The customer turns shafts on CNC lathes and now wants to cross-drill them and mill flats in the same clamping. They need a right-angle driven tool holder for a VDI 30 turret. We expect to sell about 300 a year. It is a premium product: accuracy and keeping coolant out of the drive come before cost.

**The turret fixes these sizes**
- Shank 30 h6, 45 mm long, toothed at 4 mm pitch.
- Drive tang 6 mm wide and 7 mm high on 12 mm diameter, its tip 62 mm above the mounting face.
- Coolant bush, which seals in a 14 mm bore in the holder, 25 mm from the shank axis and 60 degrees round from the tool's direction, on the side away from the shank's teeth.
- Alignment pin, 8 mm across and at least 8 mm high, 40 mm behind the shank axis.
- Tool axis 75 mm from the mounting face and square to the shank, to match their other stations.

**Room**
- No wider than 72 mm.
- No deeper than 115 mm from the mounting face.
- Nothing but the tool may reach more than 55 mm ahead of the shank axis, because they use long drills.
- No more than 95 mm behind the shank axis.
- Under 4.5 kg, since it is changed by hand.

**Work**
- ER25 collets, tools up to 16 mm, ratio 1:1.
- 25 Nm at the tool for short cuts, up to 5,000 rpm. The turret motor gives about 4 kW.
- Cutting forces up to 1,300 N across the spindle, 30 mm ahead of the nut, and 1,800 N along it.
- Emulsion at 70 bar, filtered to 20 microns, through the tool. Also an outside jet of at least 5 l/min that can be aimed and shut off.
- Chips and coolant everywhere.

**Setting up**
- Setters clock the holder with an indicator and must be able to swing it at least 1 degree each way.

**Our means**
We have sawing, turning, five-axis milling, gear cutting, grinding, wire erosion and assembly. Outside firms supply heat treatment, coating, castings, forgings, sheet work, mouldings and standard parts.

## Design

**Loads first**

I want margin over the customer's figures, so I size for 30 Nm at the tang, 28 Nm at the tool, 80 bar, and cutting forces of 1,500 N across and 2,000 N along the spindle. At 4 kW the motor gives only about 13 Nm at 3,000 rpm (4,000 / 314 rad/s), so 30 Nm is a short peak at low speed.

The turret fixes the tang, and the tang is the most highly stressed section of the input. Treated as a bar of 6 x 11.5 mm, it sees 30,000 / (0.244 x 11.5 x 6²), about 300 MPa in shear. That calls for case-hardening steel, 16MnCr5, with a tough core.

**Getting the nose back under the head**

The obvious layout puts a bevel pair on the shank axis. From the crossing of the bevel axes to the face of the closed collet nut I need 71.6 mm for gear, bearing, seal and collet. The brief allows 55, so that layout fails.

I therefore move the bevels 30 mm back and bridge the gap with two equal spur gears. The nut face then lies 41.6 mm ahead of the shank axis. A toothed belt could bridge the same 30 mm, but its pulleys would have to be smaller than 30 mm to clear each other, so it would pull more than 30 / 0.015 = 2,000 N, far too much for a belt some 16 mm wide.

The height is tight. From the spindle axis upward I stack:
- 22.5 mm of bevel pinion
- 16 mm of bearing
- 0.6 mm of clearance
- 17 mm of spur gear
- 0.4 mm of clearance
- 3.4 mm of gear lid
- 0.1 mm of gap
- 15 mm of head

That makes exactly 75 mm. It leaves room for only one bearing on the pinion shaft, so I choose a double-row angular-contact bearing, 25 x 47 x 16. The input shaft has a double-row ball bearing below and a needle bearing near the tang, which lets the shaft grow.

**Teeth and hubs**

The spur gears have module 1.5 and 20 teeth, which gives the 30 mm centres. The bevels have module 2, 21 teeth and a 30 degree spiral. Their mean pitch radius is 17.5 mm, so they carry 30 / 0.0175 = 1,700 N. Both pairs are 1:1.

The hubs are short. A round-ended 5 mm key, 12 mm long, has 7 mm of straight flank. At 3,800 N on flanks 2 mm deep it would bear about 270 MPa, and its slot would cut in under the teeth. I use hexagons instead, 14 mm across flats for the spur gears and 19 mm for the bevel. The 14 mm seat sees about 95 MPa near its corners.

**Spindle**

Two tapered roller bearings stand back to back, 25 x 42 at the nose and 15 x 35 at the tail, and act about 65 mm apart. The side load acts 69 mm ahead of the nose bearing's centre of action, so that bearing takes 1,500 x (65 + 69) / 65 = 3,100 N.

A hollow tail screw, M10x1, clamps shim, bevel gear, spacer and tail bearing against a shoulder. At 12 Nm it pulls about 5.5 kN. The spacer is ground to set 400 N of preload. The shim behind the bevel gear, and another under the pinion's bearing, set the mesh.

**Seventy bar into a turning spindle**

A lip seal can't hold this pressure at 5,000 rpm. I use two lapped silicon carbide rings, 6 x 9 mm, one in the tail screw and one in a sliding piston with an 8 mm stem. The balance is (8² - 6²) / (9² - 6²) = 62%. At 80 bar, with the pressure falling evenly across the face, about 35 N presses the rings together, and a spring adds 10 N. What seeps past leaves by two 3.5 mm drains, and a lip seal guards the bearing.

Coolant enters through the head and splits in a channel on its underside. One way runs through the rear cover and cap into the spindle. The other passes a needle valve to a ball-mounted nozzle tube with a 1.2 mm jet. At 70 bar that gives 0.7 x 1.13 mm² x 118 m/s, about 5.6 l/min. A cone-point screw from the side draws a retainer onto the ball, so clamping doesn't twist the aim.

**Making 300 a year**

A cast housing would save chips, but it needs a pattern, and a pore would leak at 80 bar. I mill the housing from a block of 42CrMo4, stress-relieve it, and cut the bores and rear face in one set-up. Its coolant ways are straight drillings. A groove 12 mm wide along the underside has ground walls for the setter's indicator.

The head is turned, milled, carburised and ground. Shafts and spindle follow the same route, with lead-ins on their seats and soft tapped ends. Spur gears are hobbed, carburised, wire-cut in the hexagon and ground. Bevel teeth are five-axis milled, carburised and lapped as a pair.

Gear lid and alignment block are milled from C45. Covers, cap, piston, needle and nozzle parts are turned and then milled or drilled. The front cover, piston and needle are stainless against the coolant. The tail screw is stainless 420 with a hardened head, because the rear lip seal runs on it. Bearings, seals, face rings, the wave spring, O-rings, all other screws and the sealed collet are bought.

**Putting it together**

Once the housing has its gallery plug and locating pins, the bevel gear goes in, on edge, down the pinion's bore, so its outside is held to 43.6 mm for a 44 mm hole. The spindle slides through it from the front with the front cover, nose bearing and shim. Spacer, tail bearing, tail screw and rear cover follow from behind.

Next come the pinion shaft on its shim, then the input shaft with its gear and the lid, and then the head on one round and one diamond pin. The bevels are greased from below and the two holes plugged. Cap, nozzle, needle, alignment block, nut and collet finish it.

**Check against the brief**

- Shank 30 x 45 mm, tang 6 x 7 mm with its tip at 62 mm, 14 mm coolant bore at 25 mm, 10 mm pin hole at 40 mm, axis at 104 - 29 = 75 mm: met as drawn.
- Width: met, 64 of 72 mm.
- Depth: met, 104 of 115 mm.
- Reach ahead: met, 47.5 of 55 mm at the nozzle's tip.
- Reach behind: met, 83.5 of 95 mm at the cap.
- Mass: estimated at 3.9 of 4.5 kg, to be weighed.
- ER25, 16 mm tools, 1:1: met by the collet and equal gears.
- 25 Nm: to be tested. With 27 Nm at the tang to allow for losses, its shear drops to about 265 MPa. Fatigue at the tang's root is still to be worked out. At the full 30 Nm I estimate tooth flank stress at 1,480 MPa with load factors, against 1,500 for endurance, too thin a margin for a continuous rating.
- 5,000 rpm: to be tested for heat.
- Cutting forces: the spindle's strength isn't shown yet. It sees about 113 MPa of bending from 1,500 N of side load at the bevel gear's hexagon; notch, tooth load and torque must be added and checked for fatigue. Bearing life is to be tested.
- 70 bar and 5 l/min: to be tested, 5.6 l/min calculated without losses on the way. These must be calculated too: beyond about 15 bar, the jet has to be wider. Before the jet the narrowest bore is 2 mm and the open needle leaves a gap of about 1.2 mm, ample for 20 micron filtering.
- Aim and shut-off: the nozzle tilts 7 degrees each way and turns fully round, and the needle shuts in three turns. The hold on the aim is to be tested.
- Swing: the pin hole allows 1 mm each way at 40 mm, or 1.4 degrees against 1. Whether the coolant bush still seals at full swing is to be tested.
- Clocking: met by the 67.5 mm long groove.
- Accuracy: not shown. Shank, squareness and run-out need tolerances and measuring.
- Keeping chips and coolant out: to be tested under spray at 5,000 rpm.
- Cost: not costed.

Some weak spots stay open. The single pinion bearing and the input ball bearing wear fastest at peak torque; I estimate 25 to 50 million turns there. The buyer must say whether 320 hours at 1,300 rpm is enough; if not, both need more capacity. The face rings and tail screw are wearing parts, changed from behind with the spindle left in place. The alignment locknuts sit close under the turret face. Where it covers them, they can only be run up by finger, then tightened with the holder off. If the buyer's turret does, a lock worked from the side must replace them.

design.py (build123d, millimetres) builds the pieces and their assembly, and ends with product, the parts list, where each made piece names the folder of its shop programs. Its other words: bodies: what moves as one, the first standing still; joins: how the copies of a body hold; joints: a tree, each at 0 in the pose drawn; after: joints that move first; holds_by: the pair that keeps a setting, or hand, or load; flexible: thin and springy; stops: copies that meet at the end of a range; couples: gears, screws, belts and cables; order: each copy with the way it comes from, and how far; show: about six seconds of the product at work; stands: false if it is held, hung or bolted down; mounted: what a wall, door or bench holds; comes_out: pulls right out; part_of: the larger machine; yearly: how many are made in a year; spec: the ratings, loads, sizes and flows of such a product; turn: leaves its place by turning; lead: screwed in along its way. Part 1 of 2:

FILE: design.py
"""Right-angle offset driven tool holder: VDI 30 shank, DIN 1809 tang, ER25 spindle, 1:1, 80 bar through the tool."""
from collections import namedtuple
from math import acos, asin, atan, cos, dist, log, pi, radians, sin, tan

from build123d import *


# Like holes: mouths, direction, drill, depth, thread (size, pitch, depth), counterbore (size, depth), countersink
Holes = namedtuple("Holes", "places along d depth thread counterbore countersink reamed", defaults=(None, None, None, False))
X, Y, Z = Vector(1, 0, 0), Vector(0, 1, 0), Vector(0, 0, 1)
PLAY, TIGHT, GAP, EDGE = 0.02, 0.01, 0.1, 0.5  # slip fit; k5 bearing seat; room round a sunk plate; usual chamfer
ROOT_R = 0.75  # in the corners of the tang and the spindle's shoulder
LEAD, LEAD_D = 0.7, 0.8  # 30 degree lead-in for bearings and seals: its length, and what it takes of the diameter
CORD, GLAND, GLAND_W = 1.5, 1.15, 2  # O-ring cord, and the depth and width of its groove
FINE_CORD, FINE_GLAND, FINE_GLAND_W = 1, 0.75, 1.3
RELIEF, FINE_RELIEF, POINT = 1.6, 1.1, 0.18  # run-outs behind threads; a drill's point, in diameters

# Housing: the shank's axis is x = 0
WIDTH, FRONT, REAR, DECK, HEAD_T = 64, -12, 55.5, 89, 15
HALF, FACE = WIDTH / 2, DECK + HEAD_T
AXIS_Z = FACE - 75
CORNER, CORNER_ANGLE, FRONT_CHAMFER = 11, 30, 3
SLOPE_Z, SLOPE_ANGLE, SLOPE_CHAMFER = 63, 28, 1
SWEEP_X, SWEEP_R, SWEEP_ANGLE = 13.5, 160, 15  # curved reliefs along the lower edges
SWEEP_Y = SWEEP_R - HALF + 1
GROOVE_W, GROOVE_H = 12, 4  # reference groove for the indicator

# Bought rings: bore, outside, width; of tapered roller bearings also the widths of cone and cup
NOSE_BEARING, TAIL_BEARING = (25, 42, 12, 12, 9), (15, 35, 11.75, 11, 10)
PINION_BEARING, BALL_BEARING, NEEDLE = (25, 47, 16), (15, 32, 13), (12, 16, 10)
NOSE_SEAL, TAIL_SEAL, SHAFT_SEAL, SEAL_RING, SEAL_SPRING = (30, 37, 4), (20, 26, 4), (12, 16, 3), (6, 9, 2), (5.5, 7.6, 2.8)
CLIP_15, CLIP_GROOVE = (14.3, 19, 1), 1.1
SHAFT_ROOM_D, GREASE_PLUG = 14, (8, 5, 0.6)  # hole behind the needle bearing; a cup plug's size, height and wall
CUP_OVER, PLUG_OVER, SEAL_OVER = 0.03, 0.08, 0.2  # oversize of the needle cup, cup plugs and shaft seals
JOURNAL, INPUT_JOURNAL = NOSE_BEARING[0] + TIGHT, BALL_BEARING[0] + TIGHT
DRAW = 1  # a shaft ends so far short of what is clamped on it
SHIM, PINION_SHIM = (20.6, 25, 2.5), (44.1, 46.9, 1)  # ground to suit, up to 0.2 over or under, to set the bevels' mesh

# Gears, with ground (spur) or lapped (bevel) flanks; heights on the bevels count from the apex of their cones
PRESSURE_ANGLE, BACKLASH, CROWNING = 25, 0.06, 0.015
SPUR_M, SPUR_TEETH, SPUR_W, SPUR_HEX, SPUR_SEAT_D = 1.5, 20, 17, 14, 15.8
OFFSET, SPUR_PHASE = SPUR_M * SPUR_TEETH, 90 / SPUR_TEETH
WASHER_D, WASHER_T = 17.8, 4  # sunk in each offset gear, which it clamps to its shaft
SPUR_SEAT_L = SPUR_W - WASHER_T - DRAW
BEVEL_M, BEVEL_TEETH, SPIRAL, BEVEL_HEX, BEVEL_HEX_R, BEVEL_SEAT_D = 2, 21, 30, 19, 2.5, 20.5
TOE, HEEL, HUB_D, HUB_END = 14, 22, 26, 8
BEVEL_BLANK = [(32, TOE), (43.6, 19.1), (43.6, 20.2), (40, HEEL)]
PINION_SEAT, PINION_SHOULDER_D = HEEL + EDGE, 31
SPUR_AT = PINION_SEAT + PINION_BEARING[2]
PINION_HEX = (SPUR_AT - DRAW, SPUR_AT + SPUR_SEAT_L)

# Head: VDI 30 shank to DIN 69880, in the short form of driven holders
SHANK_D, SHANK_L, SHANK_R, SHANK_FLAT, FLAT_FROM = 30, 45, 2, 12, 7
TOOTH_PITCH, TOOTH_DEPTH, TOOTH_FIRST, TOOTH_COUNT = 4, 1.7, 12, 8
SHANK_TOP = HEAD_T + SHANK_L
SHANK_GROOVE, RING_SHOULDER_D = (27, HEAD_T + 0.3, 2.65), 28
BEARING_DROP, BOSS_D, BOSS_L = 2.5, 36, 2.3  # the input bearing's seat reaches down into the gear lid
HEAD_SEAT_L = BALL_BEARING[2] - BEARING_DROP + GAP
HEAD_ROOF = [(RING_SHOULDER_D, HEAD_SEAT_L), (23, HEAD_SEAT_L + 1.5), (SHAFT_ROOM_D, HEAD_SEAT_L + 4)]
NEEDLE_SEAT = SHANK_TOP - LEAD - SHAFT_SEAL[2] - EDGE - NEEDLE[2]
PORT_D, PORT_DEPTH, PORT = 14, 10, (25 * X).rotate(Axis.Z, 120) + HEAD_T * Z  # DIN 69880: the turret's coolant bush brings the seal
GALLERY_D, GALLERY_X, GALLERY_Y, VALVE_X = 4, -2, 26.5, 5
CHANNEL_X, CHANNEL_W, CHANNEL_DEPTH, CHANNEL_GLAND = -12, 3.2, 3.5, 8.4
HEAD_SCREWS = [(x, s * y) for x, y in ((-26, 22.5), (15, 26.5)) for s in (-1, 1)]
DOWEL_D, DOWEL_L, DOWEL_SUNK, DOWELS = 5, 12, 6.5, [(-26, 0), (4, -26.5)]  # one round, one diamond
OUTLET = (-HALF, 15, 6.5)  # plugged second coolant outlet

# Alignment block; heights count from the housing's top
BLOCK_FROM, BLOCK_TO, BLOCK_W, BLOCK_LOW, BLOCK_TOP, BLOCK_CHAMFER = 30.5, 48, 24, 0.2, 14.7, 1
PIN_X, PIN_D, ALIGN_Z, ALIGN_L = 40, 10, 9.5, 16
ALIGN_REACH = 2  # follows the live turret's alignment pin, 8 across and 8 or more high, right across the hole
BLOCK_SCREWS = [(-8, 4.2), (8, 4.2)]

# Input shaft, from the underside of its gear; tang to DIN 1809
INPUT_Z = AXIS_Z + SPUR_AT + 0.6  # its gear runs clear above the pinion's bearing
TANG_D, TANG_W, TANG_H, TANG_CHAMFER, INPUT_TOP = 12, 6, 7, 0.7, FACE + 62 - INPUT_Z
INPUT_FOOT = SPUR_W - SPUR_SEAT_L
INPUT_COLLAR_D, INPUT_SEAT, CLIP_END = 19, DECK - BEARING_DROP - INPUT_Z, 2.5
INPUT_CLIP = INPUT_SEAT + BALL_BEARING[2]

# Gear lid, from its top, which lies just under the head; its pocket is open to the rear
LID_Z, LID_T, LID_ROOF = DECK - GAP, 6, 3.4
LID_FLOOR = LID_Z - LID_T
LID_CORNERS = [(-20.5, 18.3, 18), (19.3, 23.1, 3.5), (20, 30.4, 3.5), (30, 30.4, 10), (REAR, 23.5, 0)]
PAD_R = (17.6, 23.7)  # round each shaft; the pad carries the O-ring, inside the screws
LID_SCREWS = [(x, s * y) for x, y in ((24, 26.6), (48, 20.5)) for s in (-1, 1)]
SKIRT_BORE, SKIRT_FROM, SKIRT_DEPTH, SPUR_ROOM_D = 42, 13, LID_Z - AXIS_Z - SPUR_AT, 34

# Front cover
COVER_W, COVER_H, COVER_R, COVER_X = 55, 46, 5.5, -13
COVER_SCREWS = [(y, z) for y in (-22, 22) for z in (-17, 17)]
FLANGE_T, COVER_T, COVER_LIP = 4, 7.5, (31, 0.8)  # the lip backs the nose seal and keeps chips from it
COVER_STEP = (39.6, 5)  # clears the bearing's cage
COVER_BORE = [(COVER_STEP[0], COVER_T), COVER_STEP, (NOSE_SEAL[1] + LEAD_D, COVER_STEP[1]), (NOSE_SEAL[1], COVER_STEP[1] - LEAD),
              (NOSE_SEAL[1], COVER_LIP[1]), COVER_LIP]
BEARING_X, POCKET_X, COVER_SPIGOT_D = COVER_X + COVER_STEP[1] + EDGE, COVER_X + FLANGE_T, NOSE_BEARING[1] - PLAY

# Spindle, from its mouth: ER25 to DIN 6499, M32x1.5
MOUTH_X, ER_D, ER_DEPTH, ER_TAPER, NOSE_D, NOSE_PITCH = -34, 25, 30, 2 * tan(radians(8)), 32, 1.5
NOSE_RELIEF = (29.8, 2.15)
COLLAR_D, COLLAR_FROM, COLLAR_TO = 45, 14, 20.7
SEAT_FROM = BEARING_X - MOUTH_X
SPIGOT_D, SPIGOT_L = 39, 2.5  # seat of the rear cover, round the tail bearing
TAIL_X = REAR - SPIGOT_L + TAIL_BEARING[2]  # back of that bearing's cone
SHOULDER = OFFSET - HEEL - SHIM[2] - MOUTH_X
SPINDLE_HEX, SPINDLE_L = [OFFSET - h - DRAW - MOUTH_X for h in (HEEL, HUB_END)], TAIL_X - DRAW - MOUTH_X
WAIST_D, TAIL_FROM, SPINDLE_BORE = 18.9, 83.5, 4
SPACER = (19, 24, TAIL_X - TAIL_BEARING[3] - OFFSET + HUB_END)  # ground to suit, until the bearings have 400 N of preload
SPACER_END = (15.1, 20, 3)

# Collet and nut, from the spindle's mouth with the collet open: ER25 to DIN 6499
COLLET_FRONT, COLLET_L, COLLET_D, COLLET_HEAD, COLLET_GROOVE, TOOL_D = -11.7, 34, 26, 5, (22, 3.1), 16
CLOSING, HEAD_TAPER = 1, 2 * tan(radians(30))
COLLET_TRAVEL, NUT_TRAVEL = CLOSING / ER_TAPER, CLOSING / ER_TAPER + CLOSING / HEAD_TAPER
NUT_D, NUT_FRONT, NUT_BACK, NUT_FACE_D, NUT_CROWN, NUT_BORE = 42, -12, 8, 31, 2, 21.5
NUT_SLOTS, NUT_SLOT_W, NUT_SLOT_L, NUT_SLOT_FLOOR, NUT_TURN = 6, 6, 13.5, 18.5, 25
NUT_LAND = COLLET_FRONT + COLLET_HEAD - (COLLET_D - NUT_BORE) / HEAD_TAPER
LIP_FROM, LIP_TO, LIP_D, LIP_SHIFT = -6.5, -5.4, 25.4, 0.8  # the slit collet's head springs past the lip
LIP_RECESS, NUT_RELIEF = (28.4, 1.1), (32.4, 2.65)

# Rear cover and cap, from the housing's rear face
BACK_D, BACK_RIM, BACK_L, BACK_END_D, BACK_W, BACK_LOW, BACK_KNEE = 64, 3.5, 19, 33, 46, 27, 6.5
BACK_SPIGOT_L = SPIGOT_L - 2 * GAP  # short of its seat's floor, so that the joint face shuts on its O-rings
BACK_SCREWS, BACK_SEAT, BACK_POCKET_D = [(y, z) for y in (-16.5, 16.5) for z in (-17.5, 17.5)], 5, 8
CAP_D, CAP_T, CAP_CHAMFER = 36, 9, 1
CAP_SPIGOT, CAP_SCREWS = (15, 3.7), [(y, z) for y in (-9.5, 9.5) for z in (-4.5, 4.5)]
CUP_END, TAIL_SEAL_AT, DRAIN = TAIL_BEARING[4] - SPIGOT_L + 2 * GAP, TAIL_X - REAR + EDGE, (22, 15)
BACK_BORE = [(TAIL_BEARING[1] + LEAD_D, -BACK_SPIGOT_L), (TAIL_BEARING[1], LEAD - BACK_SPIGOT_L), (TAIL_BEARING[1], CUP_END), (31, TAIL_SEAL_AT),
             (TAIL_SEAL[1] + LEAD_D, TAIL_SEAL_AT), (TAIL_SEAL[1], TAIL_SEAL_AT + LEAD),
             *[(d, TAIL_SEAL_AT + TAIL_SEAL[2]) for d in (TAIL_SEAL[1], 24.5)], DRAIN, (CAP_SPIGOT[0], DRAIN[1])]
CROSSING, CROSSING_GLAND_D = Vector(12, 24), 7  # where coolant passes into the rear cover
CAP_WAY = CROSSING.normalized()
CAP_CROSSING = 12.2 * CAP_WAY  # and on into the cap

# Face seal: one lapped ring turns in the tail screw, the other slides with a piston in the cap, which is 62% balanced
RING_SUNK, STEM_D, STEM_PLAY, STEM_GROOVE = 1.7, 8, 0.04, (6.4, 1.5)
TAIL_HEAD, TAIL_THREAD, TAIL_L, TAIL_GROOVE_AT = 5, (10, 1, 8.5), 16, -15  # the screw counts from under its head
PISTON_D, PISTON_FLATS, PISTON_HEAD, PISTON_L, PISTON_GROOVE_AT = 13, 11, 2.5, 6.2, 3.9
PISTON_X = TAIL_X + TAIL_HEAD + 2 * (SEAL_RING[2] - RING_SUNK)
CAP_SLOT, CAP_FLOOR = (PISTON_FLATS + 2 * GAP, 2.7), PISTON_X + PISTON_L + SEAL_SPRING[2] - REAR - BACK_L

# Nozzle, from the centre of its ball toward the tip
NOZZLE = Vector(-4, 11.5, AXIS_Z + 28.5)
TUBE_D, TUBE_FROM, TUBE_TO, TUBE_NECK_D, TUBE_NECK, JET_ANGLE = 7, 11.5, 43.5, 5.5, (13.5, 15, 16, 17.5), 45
JET_D, JET_RAKE = 1.2, 45  # the jet slants forward to the cutting edge
RETAINER_D, RETAINER_FLATS, RETAINER_HEAD = 10.5, 9.5, (8.3, 10.8)
BALL_D, BALL_BACK, BALL_BORE, BALL_NECK_D, BALL_COLLAR = 7, -3.3, 2, 4, (5, 10.7)
BALL_THREAD, BALL_ROOT_D, BALL_END = 4, 3.4, 18.5
SOCKET, RETAINER_SOCKET = (7.2, 11.1), (9, 7.5)  # the ball bears on the feed's mouth
RETAINER_BORE = [(6.7, 1.2), (5.5, 2.24), (5.5, 5.5), (7.9, RETAINER_HEAD[1])]  # 60 degree seat
# A cone-point screw in the far side stands off the centre of a dimple in the retainer, and so draws it onto the ball
DIMPLE_D, DIMPLE_AT, CLAMP_SHIFT, CLAMP_L, CLAMP_POINT = 4.4, 4.4, 0.4, 10, 0.4
RETAINER_SHANK = RETAINER_SOCKET[0] - STEM_PLAY
CLAMP = NOZZLE + (CLAMP_SHIFT - DIMPLE_AT, (RETAINER_SHANK - DIMPLE_D + CLAMP_POINT) / 2 + CLAMP_SHIFT + CLAMP_L)

# Needle that shuts the nozzle off; depths count from the far side, with which it is flush when open
VALVE = Vector(VALVE_X, HALF, NOZZLE.Z)
VALVE_BORE, VALVE_THREAD, VALVE_SEAT, VALVE_LIFT = (6, 6.5), (5, 0.5), (2.5, 15.5), 1.5
VALVE_HEAD, VALVE_SLOT, VALVE_GROOVE, VALVE_THREAD_TO, VALVE_TIP_D = 4.6, 1.2, (4.4, 1.5, 2.2), 10, 3.3
VALVE_CONE = [(d, VALVE_SEAT[1] - VALVE_LIFT + (VALVE_SEAT[0] - d) / 2) for d in (VALVE_TIP_D, 1.7)]

# Rooms in the housing. Along the spindle: diameter, from, to. From the top: x, diameter, floor
CUP_X = BEARING_X + NOSE_BEARING[2]
SPINDLE_ROOMS = {
    "front gland": (NOSE_BEARING[1] + 2 * FINE_GLAND_W, POCKET_X, POCKET_X + FINE_GLAND),
    "nose seat": (NOSE_BEARING[1], POCKET_X, CUP_X),
    "shoulder": (38, CUP_X, OFFSET),
    "bevel room": (45, 7, 36),
    "tail": (30, OFFSET, REAR),
    "spigot seat": (SPIGOT_D, REAR - SPIGOT_L, REAR),
    "rear gland": (SPIGOT_D + 2 * FINE_GLAND_W, REAR - FINE_GLAND, REAR),
}
UPRIGHT_ROOMS = [(OFFSET, PINION_BEARING[1], AXIS_Z + PINION_SEAT - PINION_SHIM[2]), (OFFSET, 44, AXIS_Z), (0, SPUR_ROOM_D, AXIS_Z + SPUR_AT)]
ELBOW, EXIT = Vector(40.5, 27.2, 51), Vector(REAR, CROSSING.X, AXIS_Z + CROSSING.Y)
BRANCH, VALVE_INLET = Vector(VALVE_X, GALLERY_Y, DECK), VALVE - 14 * Y

HOUSING_HOLES = {
    "grease holes": Holes([(22, y, 0) for y in (-16.5, 16.5)], Z, GREASE_PLUG[0], 25, countersink=9, reamed=True),
    "cover screws": Holes([(POCKET_X, y, AXIS_Z + z) for y, z in COVER_SCREWS], X, 3.3, 9, (4, 0.7, 7.9)),
    "rear screws": Holes([(REAR, y, AXIS_Z + z) for y, z in BACK_SCREWS], -X, 3.3, 7.5, (4, 0.7, 6.2)),
    "head screws": Holes([(*p, DECK) for p in HEAD_SCREWS], -Z, 4.2, 13.5, (5, 0.8, 12)),
    "lid screws": Holes([(*p, LID_FLOOR) for p in LID_SCREWS], -Z, 2.5, 8.5, (3, 0.5, 7)),
    "dowel holes": Holes([(*p, DECK) for p in DOWELS], -Z, DOWEL_D, DOWEL_SUNK + EDGE, reamed=True),
    "down gallery": Holes([(GALLERY_X, GALLERY_Y, DECK)], -Z, GALLERY_D, DECK - ELBOW.Z + 2),
    "rear gallery": Holes([(REAR, ELBOW.Y, ELBOW.Z)], -X, 3, REAR - GALLERY_X),
    "gallery plug": Holes([(REAR, ELBOW.Y, ELBOW.Z)], -X, 3.3, 13.5, (4, 0.7, 12.2), (4.5, 7)),
    "rear exit": Holes([EXIT + 2 * (EXIT - ELBOW).normalized()], ELBOW - EXIT, 3, dist(ELBOW, EXIT) + 2),
    "valve": Holes([VALVE], -Y, 4.5, VALVE_SEAT[1] - 2 * POINT, (*VALVE_THREAD, 12.3), VALVE_BORE, VALVE_BORE[0] + LEAD_D),
    "nozzle branch": Holes([BRANCH + (BRANCH - VALVE_INLET).normalized()], VALVE_INLET - BRANCH, 2.5, dist(BRANCH, VALVE_INLET) + 1),
    "cross gallery": Holes([VALVE], -Y, VALVE_SEAT[0], HALF - NOZZLE.Y + 2.5),
    "nozzle feed": Holes([(FRONT + SOCKET[1], NOZZLE.Y, NOZZLE.Z)], X, 2.4, VALVE_X - FRONT - SOCKET[1], countersink=3.2),
    "clamp screw": Holes([(CLAMP.X, HALF, CLAMP.Z)], -Y, 3.3, HALF - NOZZLE.Y, (4, 0.7, 18), (4.5, 7)),
}
HEAD_HOLES = {
    "setting holes": Holes([(-HALF, -9.5, 4.7), (-HALF, 9.5, 4.7)], X, 4, 1),
    "middle hole": Holes([(-HALF, 0, 8)], X, 3.4, 1),
    "second outlet": Holes([OUTLET], X, 4.2, 19, (5, 0.8, 6.5)),
    "head screws": Holes([(*p, HEAD_T) for p in HEAD_SCREWS], -Z, 5.5, HEAD_T + 0.5, counterbore=(9, 5.5)),
    "dowel holes": Holes([(*p, 0) for p in DOWELS], Z, DOWEL_D + PLAY, DOWEL_L - DOWEL_SUNK + EDGE, reamed=True),
    "port drilling": Holes([(CHANNEL_X, GALLERY_Y, 0)], Z, 3.4, HEAD_T - PORT_DEPTH + 0.5),
    "block screws": Holes([(BLOCK_FROM, *p) for p in BLOCK_SCREWS], -X, 2.5, 8.5, (3, 0.5, 7)),
}
BLOCK_HOLES = {
    "pin hole": Holes([(PIN_X, 0, BLOCK_TOP)], -Z, PIN_D, BLOCK_TOP),
    "near screw": Holes([(PIN_X, -BLOCK_W / 2, ALIGN_Z)], Y, 4.2, 11, (5, 0.8, 9.5)),
    "far screw": Holes([(PIN_X, BLOCK_W / 2, ALIGN_Z)], -Y, 4.2, 11, (5, 0.8, 9.5)),
    "block screws": Holes([(BLOCK_TO, *p) for p in BLOCK_SCREWS], -X, 3.4, 18, counterbore=(6, 3.3)),
}
COVER_HOLES = Holes([(*p, 0) for p in COVER_SCREWS], Z, 4.5, FLANGE_T + 0.5, counterbore=(7.5, 2.8))
LID_HOLES = Holes([(*p, 0) for p in LID_SCREWS], -Z, 3.4, LID_T + 0.5, countersink=6.75)
INPUT_HOLE = Holes([(0, 0, INPUT_FOOT)], Z, 4.2, 10, (5, 0.8, 8.5))
PINION_HOLE = INPUT_HOLE._replace(places=[(0, 0, PINION_HEX[1])], along=-Z)
WASHER_HOLE = Holes([(0, 0, 0)], Z, 5.5, WASHER_T + 0.5, countersink=11.2)
WRENCH_HOLES = [Holes([(s * COLLAR_D / 2, 0, (COLLAR_FROM + COLLAR_TO) / 2)], -s * X, 4.5, 3.5) for s in (-1, 1)]
BLANKING_HOLE = Holes([(0, 0, ER_DEPTH)], Z, 4.2, 7, (5, 0.8, 5.5))  # a set screw here shuts the spindle off for plain collets
TAIL_HOLE = Holes([(0, 0, SPINDLE_L)], -Z, 9, 10.5, (*TAIL_THREAD[:2], 9))
TAIL_BORE = [(TAIL_HOLE.d, SPINDLE_L - TAIL_HOLE.depth), (STEM_D, SPINDLE_L - TAIL_HOLE.depth - 1),
             (STEM_D, SPINDLE_L - TAIL_L), (SPINDLE_BORE, SPINDLE_L - TAIL_L)]
TAIL_PIN_HOLES = Holes([(x, 0, TAIL_HEAD) for x in (-7, 7)], -Z, 2.6, 2.5)  # for a pin spanner
BACK_HOLES = Holes([(*p, BACK_L) for p in BACK_SCREWS], -Z, 4.5, BACK_L + 0.5, counterbore=(BACK_POCKET_D, BACK_L - BACK_SEAT))
BACK_THREADS = Holes([(*p, BACK_L) for p in CAP_SCREWS], -Z, 2.5, 6, (3, 0.5, 5.2))
SIDE_HOLE = Holes([(-BACK_W / 2, 0, 3.8)], X, 2, 2)
DRAIN_HOLES = [Holes([(0, s * 22, DRAIN[1] + 1)], -s * Y, 3.5, 16) for s in (-1, 1)]
FEED_FROM, FEED_TO = CROSSING + FINE_GLAND * Z, CAP_CROSSING + BACK_L * Z
FEED_HOLE = Holes([FEED_FROM + 1.5 * (FEED_FROM - FEED_TO).normalized()], FEED_TO - FEED_FROM, 3, dist(FEED_FROM, FEED_TO) + 3)
CAP_HOLES = {
    "screw holes": Holes([(*p, CAP_T) for p in CAP_SCREWS], -Z, 3.4, CAP_T + 0.5, counterbore=(6, 4.8)),
    "inlet": Holes([CAP_CROSSING], Z, 3, 5.2),
    "gallery": Holes([CAP_WAY * CAP_D / 2 + 5.2 * Z], -CAP_WAY, 3.3, CAP_D / 2 + 1, (4, 0.7, 5.2)),
}
DIMPLE = Holes([(-RETAINER_SHANK / 2, 0, DIMPLE_AT)], X, 1.5, 2.5, countersink=DIMPLE_D)
JET_WAY = X.rotate(Axis.Z, -JET_ANGLE)
JET_HOLE = Holes([JET_WAY * TUBE_D / 2 + (TUBE_TO - 2.5) * Z], -JET_WAY - tan(radians(JET_RAKE)) * Z, JET_D, 4, counterbore=(1.6, 1))
TUBE_BORE = Holes([(0, 0, TUBE_FROM)], Z, 3.5, TUBE_TO - TUBE_FROM - 2, (BALL_THREAD, 0.5, 8))


def spun(*points, mode=Mode.ADD, on=Plane.XY):
    """Revolves an outline of (diameter, z) about the normal of a plane."""
    with BuildSketch(on.location * Plane.XZ.location) as outline:
        Polygon(*[(d / 2, z) for d, z in points], align=None)
    revolve(outline.sketch, Axis(on.origin, on.z_dir), mode=mode)


def drill(*groups):
    """Sinks each group of holes, with its point, thread, counterbore and countersink."""
    for h in groups:
        steps = [step for step in (h.counterbore, h.thread and h.thread[::2], (h.d, h.depth)) if step]
        mouth = h.countersink or steps[0][0]
        wall, top = [(mouth, 0)] * bool(h.countersink), (mouth - steps[0][0]) / 2
        for d, depth in steps:
            wall, top = [*wall, (d, top), (d, depth)], depth
        for place in h.places:
            spun((0, -h.d), (mouth, -h.d), *wall, (0, h.depth + (0 if h.reamed else POINT * h.d)),
                 mode=Mode.SUBTRACT, on=Plane(place, z_dir=h.along))


def lead_in(d, mouth, along):
    spun((0, 0), (d + LEAD_D, 0), (d, LEAD), (0, LEAD), mode=Mode.SUBTRACT, on=Plane(mouth, z_dir=along))


def groove(d, width, z, depth=1):
    spun((d, z), (d + 2 * depth, z), (d + 2 * depth, z + width), (d, z + width), mode=Mode.SUBTRACT)


def hex_seat(flats, start, end):
    """Mills six flats on a round seat."""
    with BuildSketch(Plane.XY.offset(start)) as waste:
        Circle(flats)
        RegularPolygon((flats - PLAY) / 2, 6, major_radius=False, mode=Mode.SUBTRACT)
    extrude(waste.sketch, end - start, mode=Mode.SUBTRACT)


def hex_hole(flats, radius, turn=0):
    with BuildSketch() as hole:
        RegularPolygon(flats / 2, 6, major_radius=False, rotation=turn)
        fillet(hole.vertices(), radius)
    return hole.sketch


def across(x):
    """The plane square to the spindle at x."""
    return Plane((x, 0, AXIS_Z), x_dir=Y, z_dir=X)


def plan(front, rear, nose=(CORNER, CORNER * tan(radians(CORNER_ANGLE)))):
    """Outline of head or housing from above, with its corners cut."""
    side = [(front, HALF - nose[1]), (front + nose[0], HALF), (rear - CORNER, HALF), (rear, HALF - CORNER * tan(radians(CORNER_ANGLE)))]
    with BuildSketch() as outline:
        Polygon(*[(x, -y) for x, y in side], *side[::-1], align=None)
    return outline.sketch


def lid_plan(grow=0, corners=LID_CORNERS):
    with BuildSketch() as outline:
        Polygon(*[(x, -y) for x, y, _ in corners], *[(x, y) for x, y, _ in corners[::-1]], align=None)
        for x, _, radius in corners:
            if radius:
                fillet(outline.vertices().filter_by_position(Axis.X, x - GAP, x + GAP), radius)
        if grow:
            offset(amount=grow)
    return outline.sketch


def pad_plan(grow=0):
    with BuildSketch() as outline:
        for x, r in zip((0, OFFSET), PAD_R):
            with Locations((x, 0)):
                Circle(r + grow)
        lean = asin((PAD_R[1] - PAD_R[0]) / OFFSET)
        side = [(x - (r + grow) * sin(lean), (r + grow) * cos(lean)) for x, r in zip((0, OFFSET), PAD_R)]
        Polygon(*[(x, -y) for x, y in side], *side[::-1], align=None)
    return outline.sketch


def skirt_plan():
    with BuildSketch() as outline:
        with Locations((OFFSET, 0)):
            Circle(PINION_BEARING[1] / 2 - GAP)
            Circle(SKIRT_BORE / 2, mode=Mode.SUBTRACT)
        Rectangle(2 * SKIRT_FROM, WIDTH, mode=Mode.SUBTRACT)
    return outline.sketch


def channel_plan(width):
    with BuildSketch() as outline, Locations(((CHANNEL_X + VALVE_X) / 2, GALLERY_Y)):
        SlotCenterToCenter(VALVE_X - CHANNEL_X, width)
    return outline.sketch


def seat_d(z):
    """Diameter of the collet's 30 degree head at z."""
    return COLLET_D - HEAD_TAPER * (COLLET_FRONT + COLLET_HEAD - z)


def bevel_gaps(hand, first=0):
    pitch = radians(45)
    cone = BEVEL_M * BEVEL_TEETH / 2 / sin(pitch)
    base, root = asin(sin(pitch) * cos(radians(PRESSURE_ANGLE))), pitch - atan(1.25 * BEVEL_M / cone)
    half_face = (cone - TOE / cos(pitch)) / 2

    def involute(polar):
        return acos(cos(polar) / cos(base)) / sin(base) - acos(tan(base) / tan(polar))

    def point(z, polar, side):
        reach, r = z / cos(polar), z * tan(polar)
        relief = CROWNING * ((cone - reach) / half_face - 1) ** 2 / r
        half = (pi + BACKLASH / BEVEL_M) / 2 / BEVEL_TEETH + involute(polar) - involute(pitch) + relief
        turn = side * half + hand * tan(radians(SPIRAL)) / sin(pitch) * log(reach / cone)
        return r * cos(turn), r * sin(turn)

    with BuildPart(mode=Mode.PRIVATE) as gap:
        for z in range(TOE - 1, HEEL + 2, 2):
            with BuildSketch(Plane.XY.offset(z)):
                with BuildLine():
                    flanks = [Spline(*[point(z, pitch + radians(a), side) for a in (-4, -3, -1.5, 0, 2, 4.5)]) for side in (-1, 1)]
                    ThreePointArc(flanks[0] @ 0, point(z, root, 0), flanks[1] @ 0)
                    Line(flanks[0] @ 1, flanks[1] @ 1)
                make_face()
        loft()
    with PolarLocations(0, BEVEL_TEETH, first):
        add(gap.part, mode=Mode.SUBTRACT)


SLOPE = Plane((FRONT, 0, SLOPE_Z), x_dir=Y, z_dir=-Z.rotate(Axis.Y, SLOPE_ANGLE))


def make_housing():
    with BuildPart() as housing:
        extrude(plan(-HALF, HALF), DECK)
        split(bisect_by=SLOPE, keep=Keep.BOTTOM)
        rim = housing.faces().filter_by(SLOPE)[0].edges().filter_by(Axis.Y, reverse=True)
        chamfer(rim, SLOPE_CHAMFER)
        extrude(plan(FRONT, REAR, (FRONT_CHAMFER, FRONT_CHAMFER)), DECK)
        for side in (-1, 1):
            with Locations((SWEEP_X, side * SWEEP_Y, DECK / 2)):
                Cone(SWEEP_R, SWEEP_R + DECK * tan(radians(SWEEP_ANGLE)), DECK, mode=Mode.INTERSECT)
        Box(3 * REAR, GROOVE_W, 2 * GROOVE_H, mode=Mode.SUBTRACT)
        with BuildSketch(across(FRONT)):
            RectangleRounded(COVER_W + 2 * GAP, COVER_H + 2 * GAP, COVER_R + GAP)
        extrude(amount=POCKET_X - FRONT, mode=Mode.SUBTRACT)
        for d, start, end in SPINDLE_ROOMS.values():
            with BuildSketch(across(start)):
                Circle(d / 2)
            extrude(amount=end - start, mode=Mode.SUBTRACT)
        lead_in(NOSE_BEARING[1], (POCKET_X + FINE_GLAND, 0, AXIS_Z), X)
        extrude(Pos(Z=DECK) * lid_plan(GAP), LID_FLOOR - DECK, mode=Mode.SUBTRACT)
        extrude(Pos(Z=LID_FLOOR) * pad_plan(FINE_GLAND_W), -FINE_GLAND, mode=Mode.SUBTRACT)
        for x, d, floor in UPRIGHT_ROOMS:
            with Locations((x, 0, DECK)):
                Hole(d / 2, DECK - floor)
        lead_in(PINION_BEARING[1], (OFFSET, 0, LID_FLOOR - FINE_GLAND), -Z)
        for d, depth in (RETAINER_SOCKET, SOCKET):
            with BuildSketch(across(FRONT)), Locations((NOZZLE.Y, NOZZLE.Z - AXIS_Z)):
                Circle(d / 2)
            extrude(amount=depth, mode=Mode.SUBTRACT)
        drill(*HOUSING_HOLES.values())
    return housing.part


def make_head():
    neck, low, high = *SHANK_GROOVE[:2], sum(SHANK_GROOVE[1:])
    seat = BALL_BEARING[1]
    with BuildPart() as head:
        extrude(plan(-HALF, HALF), HEAD_T)
        spun((0, HEAD_T), (SHANK_D, HEAD_T), (SHANK_D, low), (neck, low), (neck, high), (SHANK_D, high), (SHANK_D, SHANK_TOP), (0, SHANK_TOP))
        fillet(head.edges().filter_by(GeomType.CIRCLE).sort_by(Axis.Z)[-1], SHANK_R)
        with BuildSketch(Plane.YZ):
            with Locations((-SHANK_FLAT, HEAD_T + FLAT_FROM)):
                Rectangle(SHANK_D, SHANK_L, align=(Align.MAX, Align.MIN))
            with Locations(*[(-SHANK_FLAT, HEAD_T + TOOTH_FIRST + k * TOOTH_PITCH) for k in range(TOOTH_COUNT)]):
                RegularPolygon(TOOTH_DEPTH, 4)
        extrude(amount=SHANK_D, both=True, mode=Mode.SUBTRACT)
        spun((0, -BOSS_L), (BOSS_D, -BOSS_L), (BOSS_D, 0), (0, 0))
        groove(BOSS_D, GLAND - GAP, 0, GLAND_W)
        spun((0, -BOSS_L), (seat, -BOSS_L), (seat, HEAD_SEAT_L), *HEAD_ROOF, (SHAFT_ROOM_D, NEEDLE_SEAT), (NEEDLE[1], NEEDLE_SEAT),
             (NEEDLE[1], SHANK_TOP), (0, SHANK_TOP), mode=Mode.SUBTRACT)
        with Locations(PORT):
            Hole(PORT_D / 2, PORT_DEPTH)
        lead_in(seat, -BOSS_L * Z, Z)
        lead_in(NEEDLE[1], SHANK_TOP * Z, -Z)
        lead_in(PORT_D, PORT, -Z)
        extrude(channel_plan(CHANNEL_GLAND), GLAND, mode=Mode.SUBTRACT)
        extrude(channel_plan(CHANNEL_W), CHANNEL_DEPTH, mode=Mode.SUBTRACT)
        with Locations((HALF, 0, HEAD_T / 2)):
            Box(2 * (HALF - BLOCK_FROM), BLOCK_W + 2 * PLAY, HEAD_T, mode=Mode.SUBTRACT)
        drill(*HEAD_HOLES.values())
    return head.part


def make_gear_lid():
    """It seats on its pocket's floor, with four screws round the skirt, which is ground to nip the pinion's bearing by 0.02"""
    with BuildPart() as lid:
        extrude(lid_plan(), -LID_T)
        extrude(pad_plan(), GAP - FINE_GLAND - LID_T)
        extrude(skirt_plan(), -SKIRT_DEPTH)
        with BuildSketch(Plane.XY.offset(-LID_ROOF)):
            Circle(SPUR_ROOM_D / 2)
            with Locations((OFFSET, 0)):
                Circle(SKIRT_BORE / 2)
        extrude(amount=-LID_T, mode=Mode.SUBTRACT)
        CounterBoreHole(RING_SHOULDER_D / 2, BOSS_D / 2 + 2 * GAP, BEARING_DROP - GAP)
        drill(LID_HOLES)
    return lid.part


def make_alignment_block():
    with BuildPart() as block:
        with Locations((BLOCK_FROM, 0, BLOCK_LOW)):
            Box(BLOCK_TO - BLOCK_FROM, BLOCK_W, BLOCK_TOP - BLOCK_LOW, align=(Align.MIN, Align.CENTER, Align.MIN))
        chamfer(block.edges().group_by(Axis.Z)[-1].sort_by(Axis.X)[-1], BLOCK_CHAMFER)
        drill(*BLOCK_HOLES.values())
    return block.part


def make_input_shaft():
    seat, step = INPUT_JOURNAL, INPUT_CLIP + CLIP_END
    with BuildPart() as shaft:
        spun((0, INPUT_FOOT), (SPUR_SEAT_D, INPUT_FOOT), (SPUR_SEAT_D, SPUR_W), (INPUT_COLLAR_D, SPUR_W), (INPUT_COLLAR_D, INPUT_SEAT),
             (seat, INPUT_SEAT), (seat, step), (TANG_D, step + 1.5), (TANG_D, INPUT_TOP - EDGE), (TANG_D - 2 * EDGE, INPUT_TOP), (0, INPUT_TOP))
        groove(CLIP_15[0], CLIP_GROOVE, INPUT_CLIP)
        hex_seat(SPUR_HEX, INPUT_FOOT, SPUR_W)
        with BuildSketch(Plane.XZ):
            with Locations((-TANG_W, INPUT_TOP), (TANG_W, INPUT_TOP)):
                RectangleRounded(TANG_W, 2 * TANG_H, ROOT_R)
            with Locations((-TANG_W / 2, INPUT_TOP), (TANG_W / 2, INPUT_TOP)):
                RegularPolygon(TANG_CHAMFER, 4)
        extrude(amount=TANG_D, both=True, mode=Mode.SUBTRACT)
        drill(INPUT_HOLE)
    return shaft.part


def make_offset_gear():
    pitch = OFFSET / 2
    base, root, tip = pitch * cos(radians(PRESSURE_ANGLE)), pitch - 1.25 * SPUR_M, pitch + SPUR_M

    def involute(r):
        return tan(acos(base / r)) - acos(base / r)

    def point(r, side):
        turn = pi / SPUR_TEETH + side * ((pi + BACKLASH / SPUR_M) / 2 / SPUR_TEETH + involute(max(r, base)) - involute(pitch))
        return r * cos(turn), r * sin(turn)

    with BuildSketch() as gap:
        with BuildLine():
            flanks = [Spline(*[point(r, side) for r in (base, base + 0.3, pitch, pitch + SPUR_M / 2, tip + 0.3)]) for side in (-1, 1)]
            ThreePointArc(flanks[0] @ 0, point(root, 0), flanks[1] @ 0)
            Line(flanks[0] @ 1, flanks[1] @ 1)
        make_face()
    with BuildPart() as gear:
        with BuildSketch():
            Circle(tip)
            with PolarLocations(0, SPUR_TEETH):
                add(gap.sketch, mode=Mode.SUBTRACT)
            add(hex_hole(SPUR_HEX, ROOT_R, -SPUR_PHASE), mode=Mode.SUBTRACT)
        extrude(amount=SPUR_W)
        Hole(WASHER_D / 2 + GAP, WASHER_T)
    return gear.part


def make_gear_washer():
    with BuildPart() as washer:
        Cylinder(WASHER_D / 2, WASHER_T, align=(Align.CENTER, Align.CENTER, Align.MIN))
        drill(WASHER_HOLE)
    return washer.part


def make_pinion_shaft():
    start, end = PINION_HEX
    with BuildPart() as shaft:
        spun((0, TOE), *BEVEL_BLANK, (PINION_SHOULDER_D, HEEL), (PINION_SHOULDER_D, PINION_SEAT), (JOURNAL, PINION_SEAT),
             (JOURNAL, start - LEAD), (JOURNAL - LEAD_D, start), (SPUR_SEAT_D, start), (SPUR_SEAT_D, end), (0, end))
        bevel_gaps(-1, -2 * SPUR_PHASE)
        hex_seat(SPUR_HEX, start, end)
        drill(PINION_HOLE)
    return shaft.part


def make_bevel_gear():
    with BuildPart() as gear:
        spun((0, TOE), *BEVEL_BLANK, (0, HEEL))
        bevel_gaps(1, 90)
        spun((0, HUB_END), (HUB_D, HUB_END), (HUB_D, HEEL), (0, HEEL))
        extrude(hex_hole(BEVEL_HEX, BEVEL_HEX_R), HEEL, mode=Mode.SUBTRACT)
    return gear.part


def make_spindle():
    start, end = SPINDLE_HEX
    neck, neck_at = NOSE_RELIEF[0], COLLAR_FROM - NOSE_RELIEF[1]
    land, tail, throat = NOSE_SEAL[0], TAIL_BEARING[0] + TIGHT, ER_D - ER_TAPER * ER_DEPTH
    with BuildPart() as spindle:
        spun((ER_D, 0), (NOSE_D - 2, 0), (NOSE_D, 1), (NOSE_D, neck_at), (neck, neck_at), (neck, COLLAR_FROM),
             (COLLAR_D - 2 * EDGE, COLLAR_FROM), (COLLAR_D, COLLAR_FROM + EDGE), (COLLAR_D, COLLAR_TO),
             (land, COLLAR_TO), (land, SEAT_FROM - LEAD), (land - LEAD_D, SEAT_FROM),
             (JOURNAL, SEAT_FROM), (JOURNAL, SHOULDER - LEAD), (JOURNAL - LEAD_D, SHOULDER),
             (BEVEL_SEAT_D, SHOULDER), (BEVEL_SEAT_D, end), (WAIST_D, end + 1), (WAIST_D, TAIL_FROM - 2),
             (tail, TAIL_FROM), (tail, SPINDLE_L - LEAD), (tail - LEAD_D, SPINDLE_L),
             (TAIL_HOLE.d, SPINDLE_L), *TAIL_BORE, (SPINDLE_BORE, ER_DEPTH), (throat, ER_DEPTH))
        fillet(spindle.edges().filter_by_position(Axis.Z, SHOULDER - GAP, SHOULDER + GAP).sort_by(SortBy.LENGTH)[0], ROOT_R)
        hex_seat(BEVEL_HEX, start, end + 1)
        drill(*WRENCH_HOLES, BLANKING_HOLE, TAIL_HOLE)
    return spindle.part


def make_spacer():
    (bore, outside, length), (end_bore, end_d, end_l) = SPACER, SPACER_END
    with BuildPart() as spacer:
        spun((bore, 0), (outside, 0), (outside, length - end_l), (end_d, length), (end_bore, length), (end_bore, length - end_l),
             (bore, length - end_l - 2))
    return spacer.part


def make_tail_screw():
    """Clamps shim, bevel gear, spacer and tail cone at 12 Nm, and carries the wearing faces of both rear seals"""
    (thread, _, length), head, stem = TAIL_THREAD, TAIL_SEAL[0], STEM_D - STEM_PLAY
    with BuildPart() as screw:
        spun((0, -TAIL_L), (stem, -TAIL_L), (stem, -length), (thread, 1 - length), (thread, -RELIEF), (thread - RELIEF, -RELIEF),
             (thread - RELIEF, 0), (head, 0), (head, TAIL_HEAD - LEAD), (head - LEAD_D, TAIL_HEAD), (0, TAIL_HEAD))
        groove(*STEM_GROOVE, TAIL_GROOVE_AT)
        with Locations((0, 0, TAIL_HEAD)):
            CounterBoreHole(SPINDLE_BORE / 2, (SEAL_RING[1] + GAP) / 2, RING_SUNK)
        drill(TAIL_PIN_HOLES)
    return screw.part


def make_seal_piston():
    """Its flats slide in the cap's slot, which keeps it from turning"""
    stem, recess = STEM_D - STEM_PLAY, SEAL_RING[1] + GAP
    with BuildPart() as piston:
        spun((recess, 0), (PISTON_D, 0), (PISTON_D, PISTON_HEAD), (stem, PISTON_HEAD), (stem, PISTON_L), (SPINDLE_BORE, PISTON_L),
             (SPINDLE_BORE, RING_SUNK), (recess, RING_SUNK))
        groove(*STEM_GROOVE, PISTON_GROOVE_AT)
        Box(PISTON_FLATS, 2 * PISTON_D, 2 * PISTON_L, mode=Mode.INTERSECT)
    return piston.part


def make_collet_nut():
    recess_d, recess_at = LIP_RECESS[0], LIP_FROM - LIP_RECESS[1]
    relief_d, relief_to = NUT_RELIEF[0], LIP_TO + NUT_RELIEF[1]
    with BuildPart() as nut:
        spun((NUT_BORE, NUT_FRONT), (NUT_FACE_D, NUT_FRONT), (NUT_D, NUT_FRONT + NUT_CROWN), (NUT_D, NUT_BACK - EDGE),
             (NUT_D - 2 * EDGE, NUT_BACK), (NOSE_D, NUT_BACK), (NOSE_D, relief_to), (relief_d, relief_to), (relief_d, LIP_TO),
             (NUT_BORE, LIP_TO), (NUT_BORE, LIP_FROM), (recess_d, LIP_FROM), (recess_d, recess_at), (seat_d(recess_at), recess_at),
             (NUT_BORE, NUT_LAND))
        with BuildSketch(Plane.XY.offset(LIP_FROM)), Locations((LIP_SHIFT, 0)):
            Circle(LIP_D / 2)
        extrude(amount=LIP_TO - LIP_FROM, mode=Mode.SUBTRACT)
        for k in range(NUT_SLOTS):
            way = X.rotate(Axis.Z, k * 360 / NUT_SLOTS)
            with BuildSketch(Plane(way * NUT_SLOT_FLOOR + NUT_FRONT * Z, x_dir=Z, z_dir=way)):
                SlotOverall(2 * NUT_SLOT_L, NUT_SLOT_W)
            extrude(amount=NUT_SLOT_W, mode=Mode.SUBTRACT)
    return nut.part


def make_front_cover():
    with BuildPart() as cover:
        with BuildSketch():
            RectangleRounded(COVER_W, COVER_H, COVER_R)
        extrude(amount=FLANGE_T)
        with BuildSketch():
            Circle(COVER_SPIGOT_D / 2)
        extrude(amount=COVER_T)
        spun((0, COVER_T), *COVER_BORE, (COVER_LIP[0], 0), (0, 0), mode=Mode.SUBTRACT)
        drill(COVER_HOLES)
    return cover.part


def make_rear_cover():
    spigot = SPIGOT_D - PLAY
    end = BACK_W / 2 - (BACK_L - BACK_KNEE) * tan(radians(CORNER_ANGLE))
    side = [(BACK_W / 2, -BACK_SPIGOT_L), (BACK_W / 2, BACK_KNEE), (end, BACK_L)]
    with BuildPart() as cover:
        spun(*BACK_BORE, (CAP_SPIGOT[0], BACK_L), (BACK_END_D, BACK_L), (BACK_D, BACK_RIM), (BACK_D, 0), (spigot, 0), (spigot, -BACK_SPIGOT_L))
        with BuildSketch(Plane.XZ.offset(BACK_LOW)):
            Polygon(*side, *[(-x, z) for x, z in side[::-1]], align=None)
        extrude(amount=-BACK_D, mode=Mode.INTERSECT)
        with Locations(CROSSING):
            Hole(CROSSING_GLAND_D / 2, FINE_GLAND)
        drill(BACK_HOLES, BACK_THREADS, SIDE_HOLE, FEED_HOLE, *DRAIN_HOLES)
    return cover.part


def make_rear_cap():
    spigot, reach, rim = CAP_SPIGOT[0] - STEM_PLAY, CAP_SPIGOT[1], CAP_D - 2 * CAP_CHAMFER
    with BuildPart() as cap:
        spun((0, CAP_FLOOR), (STEM_D, CAP_FLOOR), (STEM_D, -reach), (spigot, -reach), (spigot, 0), (rim, 0), (CAP_D, CAP_CHAMFER),
             (CAP_D, CAP_T - CAP_CHAMFER), (rim, CAP_T), (0, CAP_T))
        with Locations((0, 0, -reach)):
            Box(CAP_SLOT[0], CAP_D, 2 * CAP_SLOT[1], mode=Mode.SUBTRACT)
        lead_in(STEM_D, (CAP_SLOT[1] - reach - LEAD / 2) * Z, Z)
        with Locations(CAP_CROSSING):
            Hole(CROSSING_GLAND_D / 2, FINE_GLAND)
        drill(*CAP_HOLES.values())
    return cap.part


def make_nozzle_tube():
    with BuildPart() as tube:
        spun((0, TUBE_FROM), (TUBE_D, TUBE_FROM), *zip((TUBE_D, TUBE_NECK_D, TUBE_NECK_D, TUBE_D), TUBE_NECK),
             (TUBE_D, TUBE_TO - EDGE), (TUBE_D - 2 * EDGE, TUBE_TO), (0, TUBE_TO))
        drill(TUBE_BORE, JET_HOLE)
    return tube.part


def make_nozzle_ball():
    collar, collar_at = BALL_COLLAR
    with BuildPart() as ball:
        Sphere(BALL_D / 2)
        split(bisect_by=Plane.XY.offset(BALL_BACK))
        spun((0, 0), (BALL_NECK_D, 0), (BALL_NECK_D, collar_at), BALL_COLLAR, (collar, TUBE_FROM), (BALL_ROOT_D, TUBE_FROM),
             (BALL_ROOT_D, TUBE_FROM + FINE_RELIEF), (BALL_THREAD, TUBE_FROM + FINE_RELIEF), (BALL_THREAD, BALL_END - 0.3),
             (BALL_ROOT_D, BALL_END), (0, BALL_END))
        Hole(BALL_BORE / 2)
    return ball.part


def make_nozzle_retainer():
    (low, top), tip = RETAINER_HEAD, RETAINER_BORE[0][1]
    with BuildPart() as retainer:
        spun(*RETAINER_BORE, (RETAINER_D, top), (RETAINER_D, low), (RETAINER_SHANK, low), (RETAINER_SHANK, tip))
        Box(RETAINER_D + 1, RETAINER_FLATS, 2 * top, mode=Mode.INTERSECT)
        drill(DIMPLE)
    return retainer.part


def make_valve_needle():
    head, thread, neck = VALVE_BORE[0] - STEM_PLAY, VALVE_THREAD[0], VALVE_GROOVE[0]
    with BuildPart() as needle:
        spun((0, 0), (head, 0), (head, VALVE_HEAD), (thread, VALVE_HEAD), (thread, VALVE_THREAD_TO - EDGE), (thread - 2 * EDGE, VALVE_THREAD_TO),
             (VALVE_TIP_D, VALVE_THREAD_TO), *VALVE_CONE, (0, VALVE_CONE[1][1]))
        groove(neck, FINE_RELIEF, VALVE_HEAD)
        groove(*VALVE_GROOVE)
        Box(2 * head, VALVE_SLOT, 2 * VALVE_SLOT, mode=Mode.SUBTRACT)
    return needle.part


def make_ring(bore, outside, width):
    with BuildPart() as ring:
        spun((bore, 0), (outside, 0), (outside, width), (bore, width))
    return ring.part


def make_shim():
    with BuildPart() as shim:
        add(make_ring(*SHIM))
        chamfer(shim.edges().group_by(Axis.Z)[0].sort_by(SortBy.LENGTH)[0], ROOT_R)
    return shim.part


def make_pinion_shim():
    return make_ring(*PINION_SHIM)


def make_circlip(bore, outside, width):
    with BuildPart() as clip:
        add(make_ring(bore, outside, width))
        Box(outside, 2, 2 * width, align=(Align.MIN, Align.CENTER, Align.CENTER), mode=Mode.SUBTRACT)
    return clip.part


def make_bearing(bore, outside, width):
    """Inner ring, and an outer ring that takes in the balls"""
    ring = 0.32 * (outside - bore)
    side = [(outside, 0), (outside - ring, 0), (outside - ring, 0.3), (bore + ring + 0.2, 0.3)]
    with BuildPart() as outer:
        spun(*side, *[(d, width - z) for d, z in side[::-1]])
    return make_ring(bore, bore + ring, width), outer.part


def make_taper_bearing(bore, outside, width, cone_w, cup_w):
    """A cone that takes in the rollers, standing on its back, and its cup"""
    mouth = width - cup_w

    def race(z, play=0):
        return outside - 2.4 - 2 * tan(radians(12)) * (z - mouth) - play, z

    with BuildPart() as cone:
        spun((bore, 0), (bore + 7, 0), race(mouth, GAP), race(cone_w - 1, GAP), (bore + 5, cone_w - 1), (bore + 5, cone_w), (bore, cone_w))
    with BuildPart() as cup:
        spun(race(mouth), (outside, mouth), (outside, width), race(width))
    return cone.part, cup.part


def make_seal(bore, outside, width):
    with BuildPart() as seal:
        spun((bore + 1, 0), (outside + SEAL_OVER, 0), (outside + SEAL_OVER, width), (bore + 1, width), (bore - 0.4, width / 2))
    return seal.part

def make_collet():
    neck, head, end = COLLET_GROOVE[0], COLLET_FRONT + COLLET_HEAD, COLLET_FRONT + COLLET_L
    cone = head + COLLET_GROOVE[1]
    outline = [(TOOL_D, COLLET_FRONT), (seat_d(COLLET_FRONT), COLLET_FRONT), (COLLET_D, head), (neck, head), (neck, cone),
               (ER_D - ER_TAPER * cone, cone), (ER_D - ER_TAPER * end, end), (TOOL_D, end)]
    with BuildPart() as collet:
        spun(*[(d - CLOSING, z) for d, z in outline])
        for z, turn in ((COLLET_FRONT, 0), (end, 60)):
            with Locations((0, 0, z)), PolarLocations(COLLET_D / 2, 3, turn):
                Box(COLLET_D / 2, 0.4, 2 * (end - 2 if turn else COLLET_L - 5), mode=Mode.SUBTRACT)
    return collet.part


def make_o_ring(bore, cord=CORD):
    with BuildPart() as ring:
        Torus((bore + cord) / 2, cord / 2)
    return ring.part


def make_laid_o_ring(outline, cord=CORD):
    """An O-ring laid along a groove that isn't round."""
    path = outline.wire()
    with BuildPart() as ring:
        with BuildSketch(Plane(path @ 0, z_dir=path % 0)):
            Circle(cord / 2)
        sweep(path=path)
    return ring.part


def make_screw(d, length, key, head, point=None):
    """A socket screw; head: its outline from the shank upward; point: the diameter of its end."""
    top, point = head[-1][1], point or 0.8 * d
    with BuildPart() as screw:
        spun((0, -length), (point, -length), (d, (d - point) / 2 - length), *head, (0, top))
        with BuildSketch(Plane.XY.offset(top)):
            RegularPolygon(key / 2, 6, major_radius=False)
        extrude(amount=-0.7 * key, mode=Mode.SUBTRACT)
    return screw.part


def make_cap_screw(d, length, key):
    return make_screw(d, length, key, [(d, 0), (1.5 * d + 1, 0), (1.5 * d + 1, d)])


def make_sunk_screw(d, length, key):
    return make_screw(d, length, key, [(d, -0.62 * d), (2.24 * d, 0)])


def make_nut():
    with BuildPart() as nut:
        with BuildSketch():
            RegularPolygon(4, 6, major_radius=False)
        extrude(amount=4.7)
        spun((5, 0), (7.8, 0), (9.4, EDGE), (9.4, 4.2), (7.8, 4.7), (5, 4.7), mode=Mode.INTERSECT)
    return nut.part


def make_pin(d, length):
    with BuildPart() as pin:
        Cylinder(d / 2, length, align=(Align.CENTER, Align.CENTER, Align.MIN))
        chamfer(pin.edges().filter_by(GeomType.CIRCLE), 0.3)
    return pin.part


def make_diamond_pin(d, length):
    """Above its round half only two lands are left, along y."""
    with BuildPart() as pin:
        add(make_pin(d, length))
        with BuildSketch(Plane.XY.offset(DOWEL_SUNK)):
            Circle(d)
            Polygon((0.4 * d, 0), (0, 0.7 * d), (-0.4 * d, 0), (0, -0.7 * d), align=None, mode=Mode.SUBTRACT)
        extrude(amount=length, mode=Mode.SUBTRACT)
    return pin.part


def make_cup_plug(d, height, wall):
    with BuildPart() as plug:
        add(make_pin(d + PLUG_OVER, height))
        with Locations((0, 0, height)):
            Hole(d / 2 - wall, height - wall)
    return plug.part


if __name__ == "__main__":
    def on(x, y=0, z=0):
        return across(x).location * Pos(y, z)

    def facing(way, *place):
        return Plane(place, z_dir=way).location

    deck, apex, nozzle = Pos(Z=DECK), Pos(OFFSET, 0, AXIS_Z), Plane(NOZZLE, x_dir=-Y, z_dir=-X).location
    pinion, tail, cap, valve = apex * Rot(Z=2 * SPUR_PHASE), on(TAIL_X), on(REAR + BACK_L), facing(-Y, *VALVE)
    spurs = [Pos(Z=INPUT_Z), pinion * Pos(Z=SPUR_AT + SPUR_W) * Rot(X=180)]
    gear, dowel = make_offset_gear(), (DOWEL_D + TIGHT, DOWEL_L)
    nose_cone, nose_cup = make_taper_bearing(*NOSE_BEARING)
    tail_cone, tail_cup = make_taper_bearing(*TAIL_BEARING)
    pinion_inner, pinion_outer = make_bearing(*PINION_BEARING)
    ball_inner, ball_outer = make_bearing(*BALL_BEARING)
    stem_grooves = [tail * Pos(Z=TAIL_GROOVE_AT), on(PISTON_X + PISTON_GROOVE_AT)]
    plugs = [facing(X, REAR - HOUSING_HOLES["gallery plug"].counterbore[1], ELBOW.Y, ELBOW.Z),
             cap * facing(CAP_WAY, *CAP_HOLES["gallery"].places[0] - GAP * CAP_WAY)]
    assembly = Compound(children=[
        Location() * make_housing(),  # Housing-1
        deck * make_head(),  # Head-1
        Pos(Z=LID_Z) * make_gear_lid(),  # Gear lid-1
        deck * make_alignment_block(),  # Alignment block-1
        Pos(Z=INPUT_Z) * make_input_shaft(),  # Input shaft-1
        *[p * Rot(Z=SPUR_PHASE) * gear for p in spurs],  # Offset gear
        *[p * make_gear_washer() for p in spurs],  # Gear washer
        pinion * make_pinion_shaft(),  # Pinion shaft-1
        apex * Pos(Z=PINION_SEAT - PINION_SHIM[2]) * make_pinion_shim(),  # Pinion shim-1
        on(OFFSET) * Rot(Y=180) * make_bevel_gear(),  # Bevel gear-1
        on(MOUTH_X + SHOULDER) * make_shim(),  # Shim-1
        on(OFFSET - HUB_END) * make_spacer(),  # Spacer-1
        on(MOUTH_X) * make_spindle(),  # Spindle-1
        tail * make_tail_screw(),  # Tail screw-1
        on(PISTON_X) * make_seal_piston(),  # Seal piston-1
        on(MOUTH_X + NUT_TRAVEL) * Rot(Z=NUT_TURN) * make_collet_nut(),  # Collet nut-1
        on(MOUTH_X + COLLET_TRAVEL) * make_collet(),  # Collet-1
        on(COVER_X) * make_front_cover(),  # Front cover-1
        on(REAR) * make_rear_cover(),  # Rear cover-1
        cap * make_rear_cap(),  # Rear cap-1
        nozzle * make_nozzle_tube(),  # Nozzle tube-1
        nozzle * make_nozzle_ball(),  # Nozzle ball-1
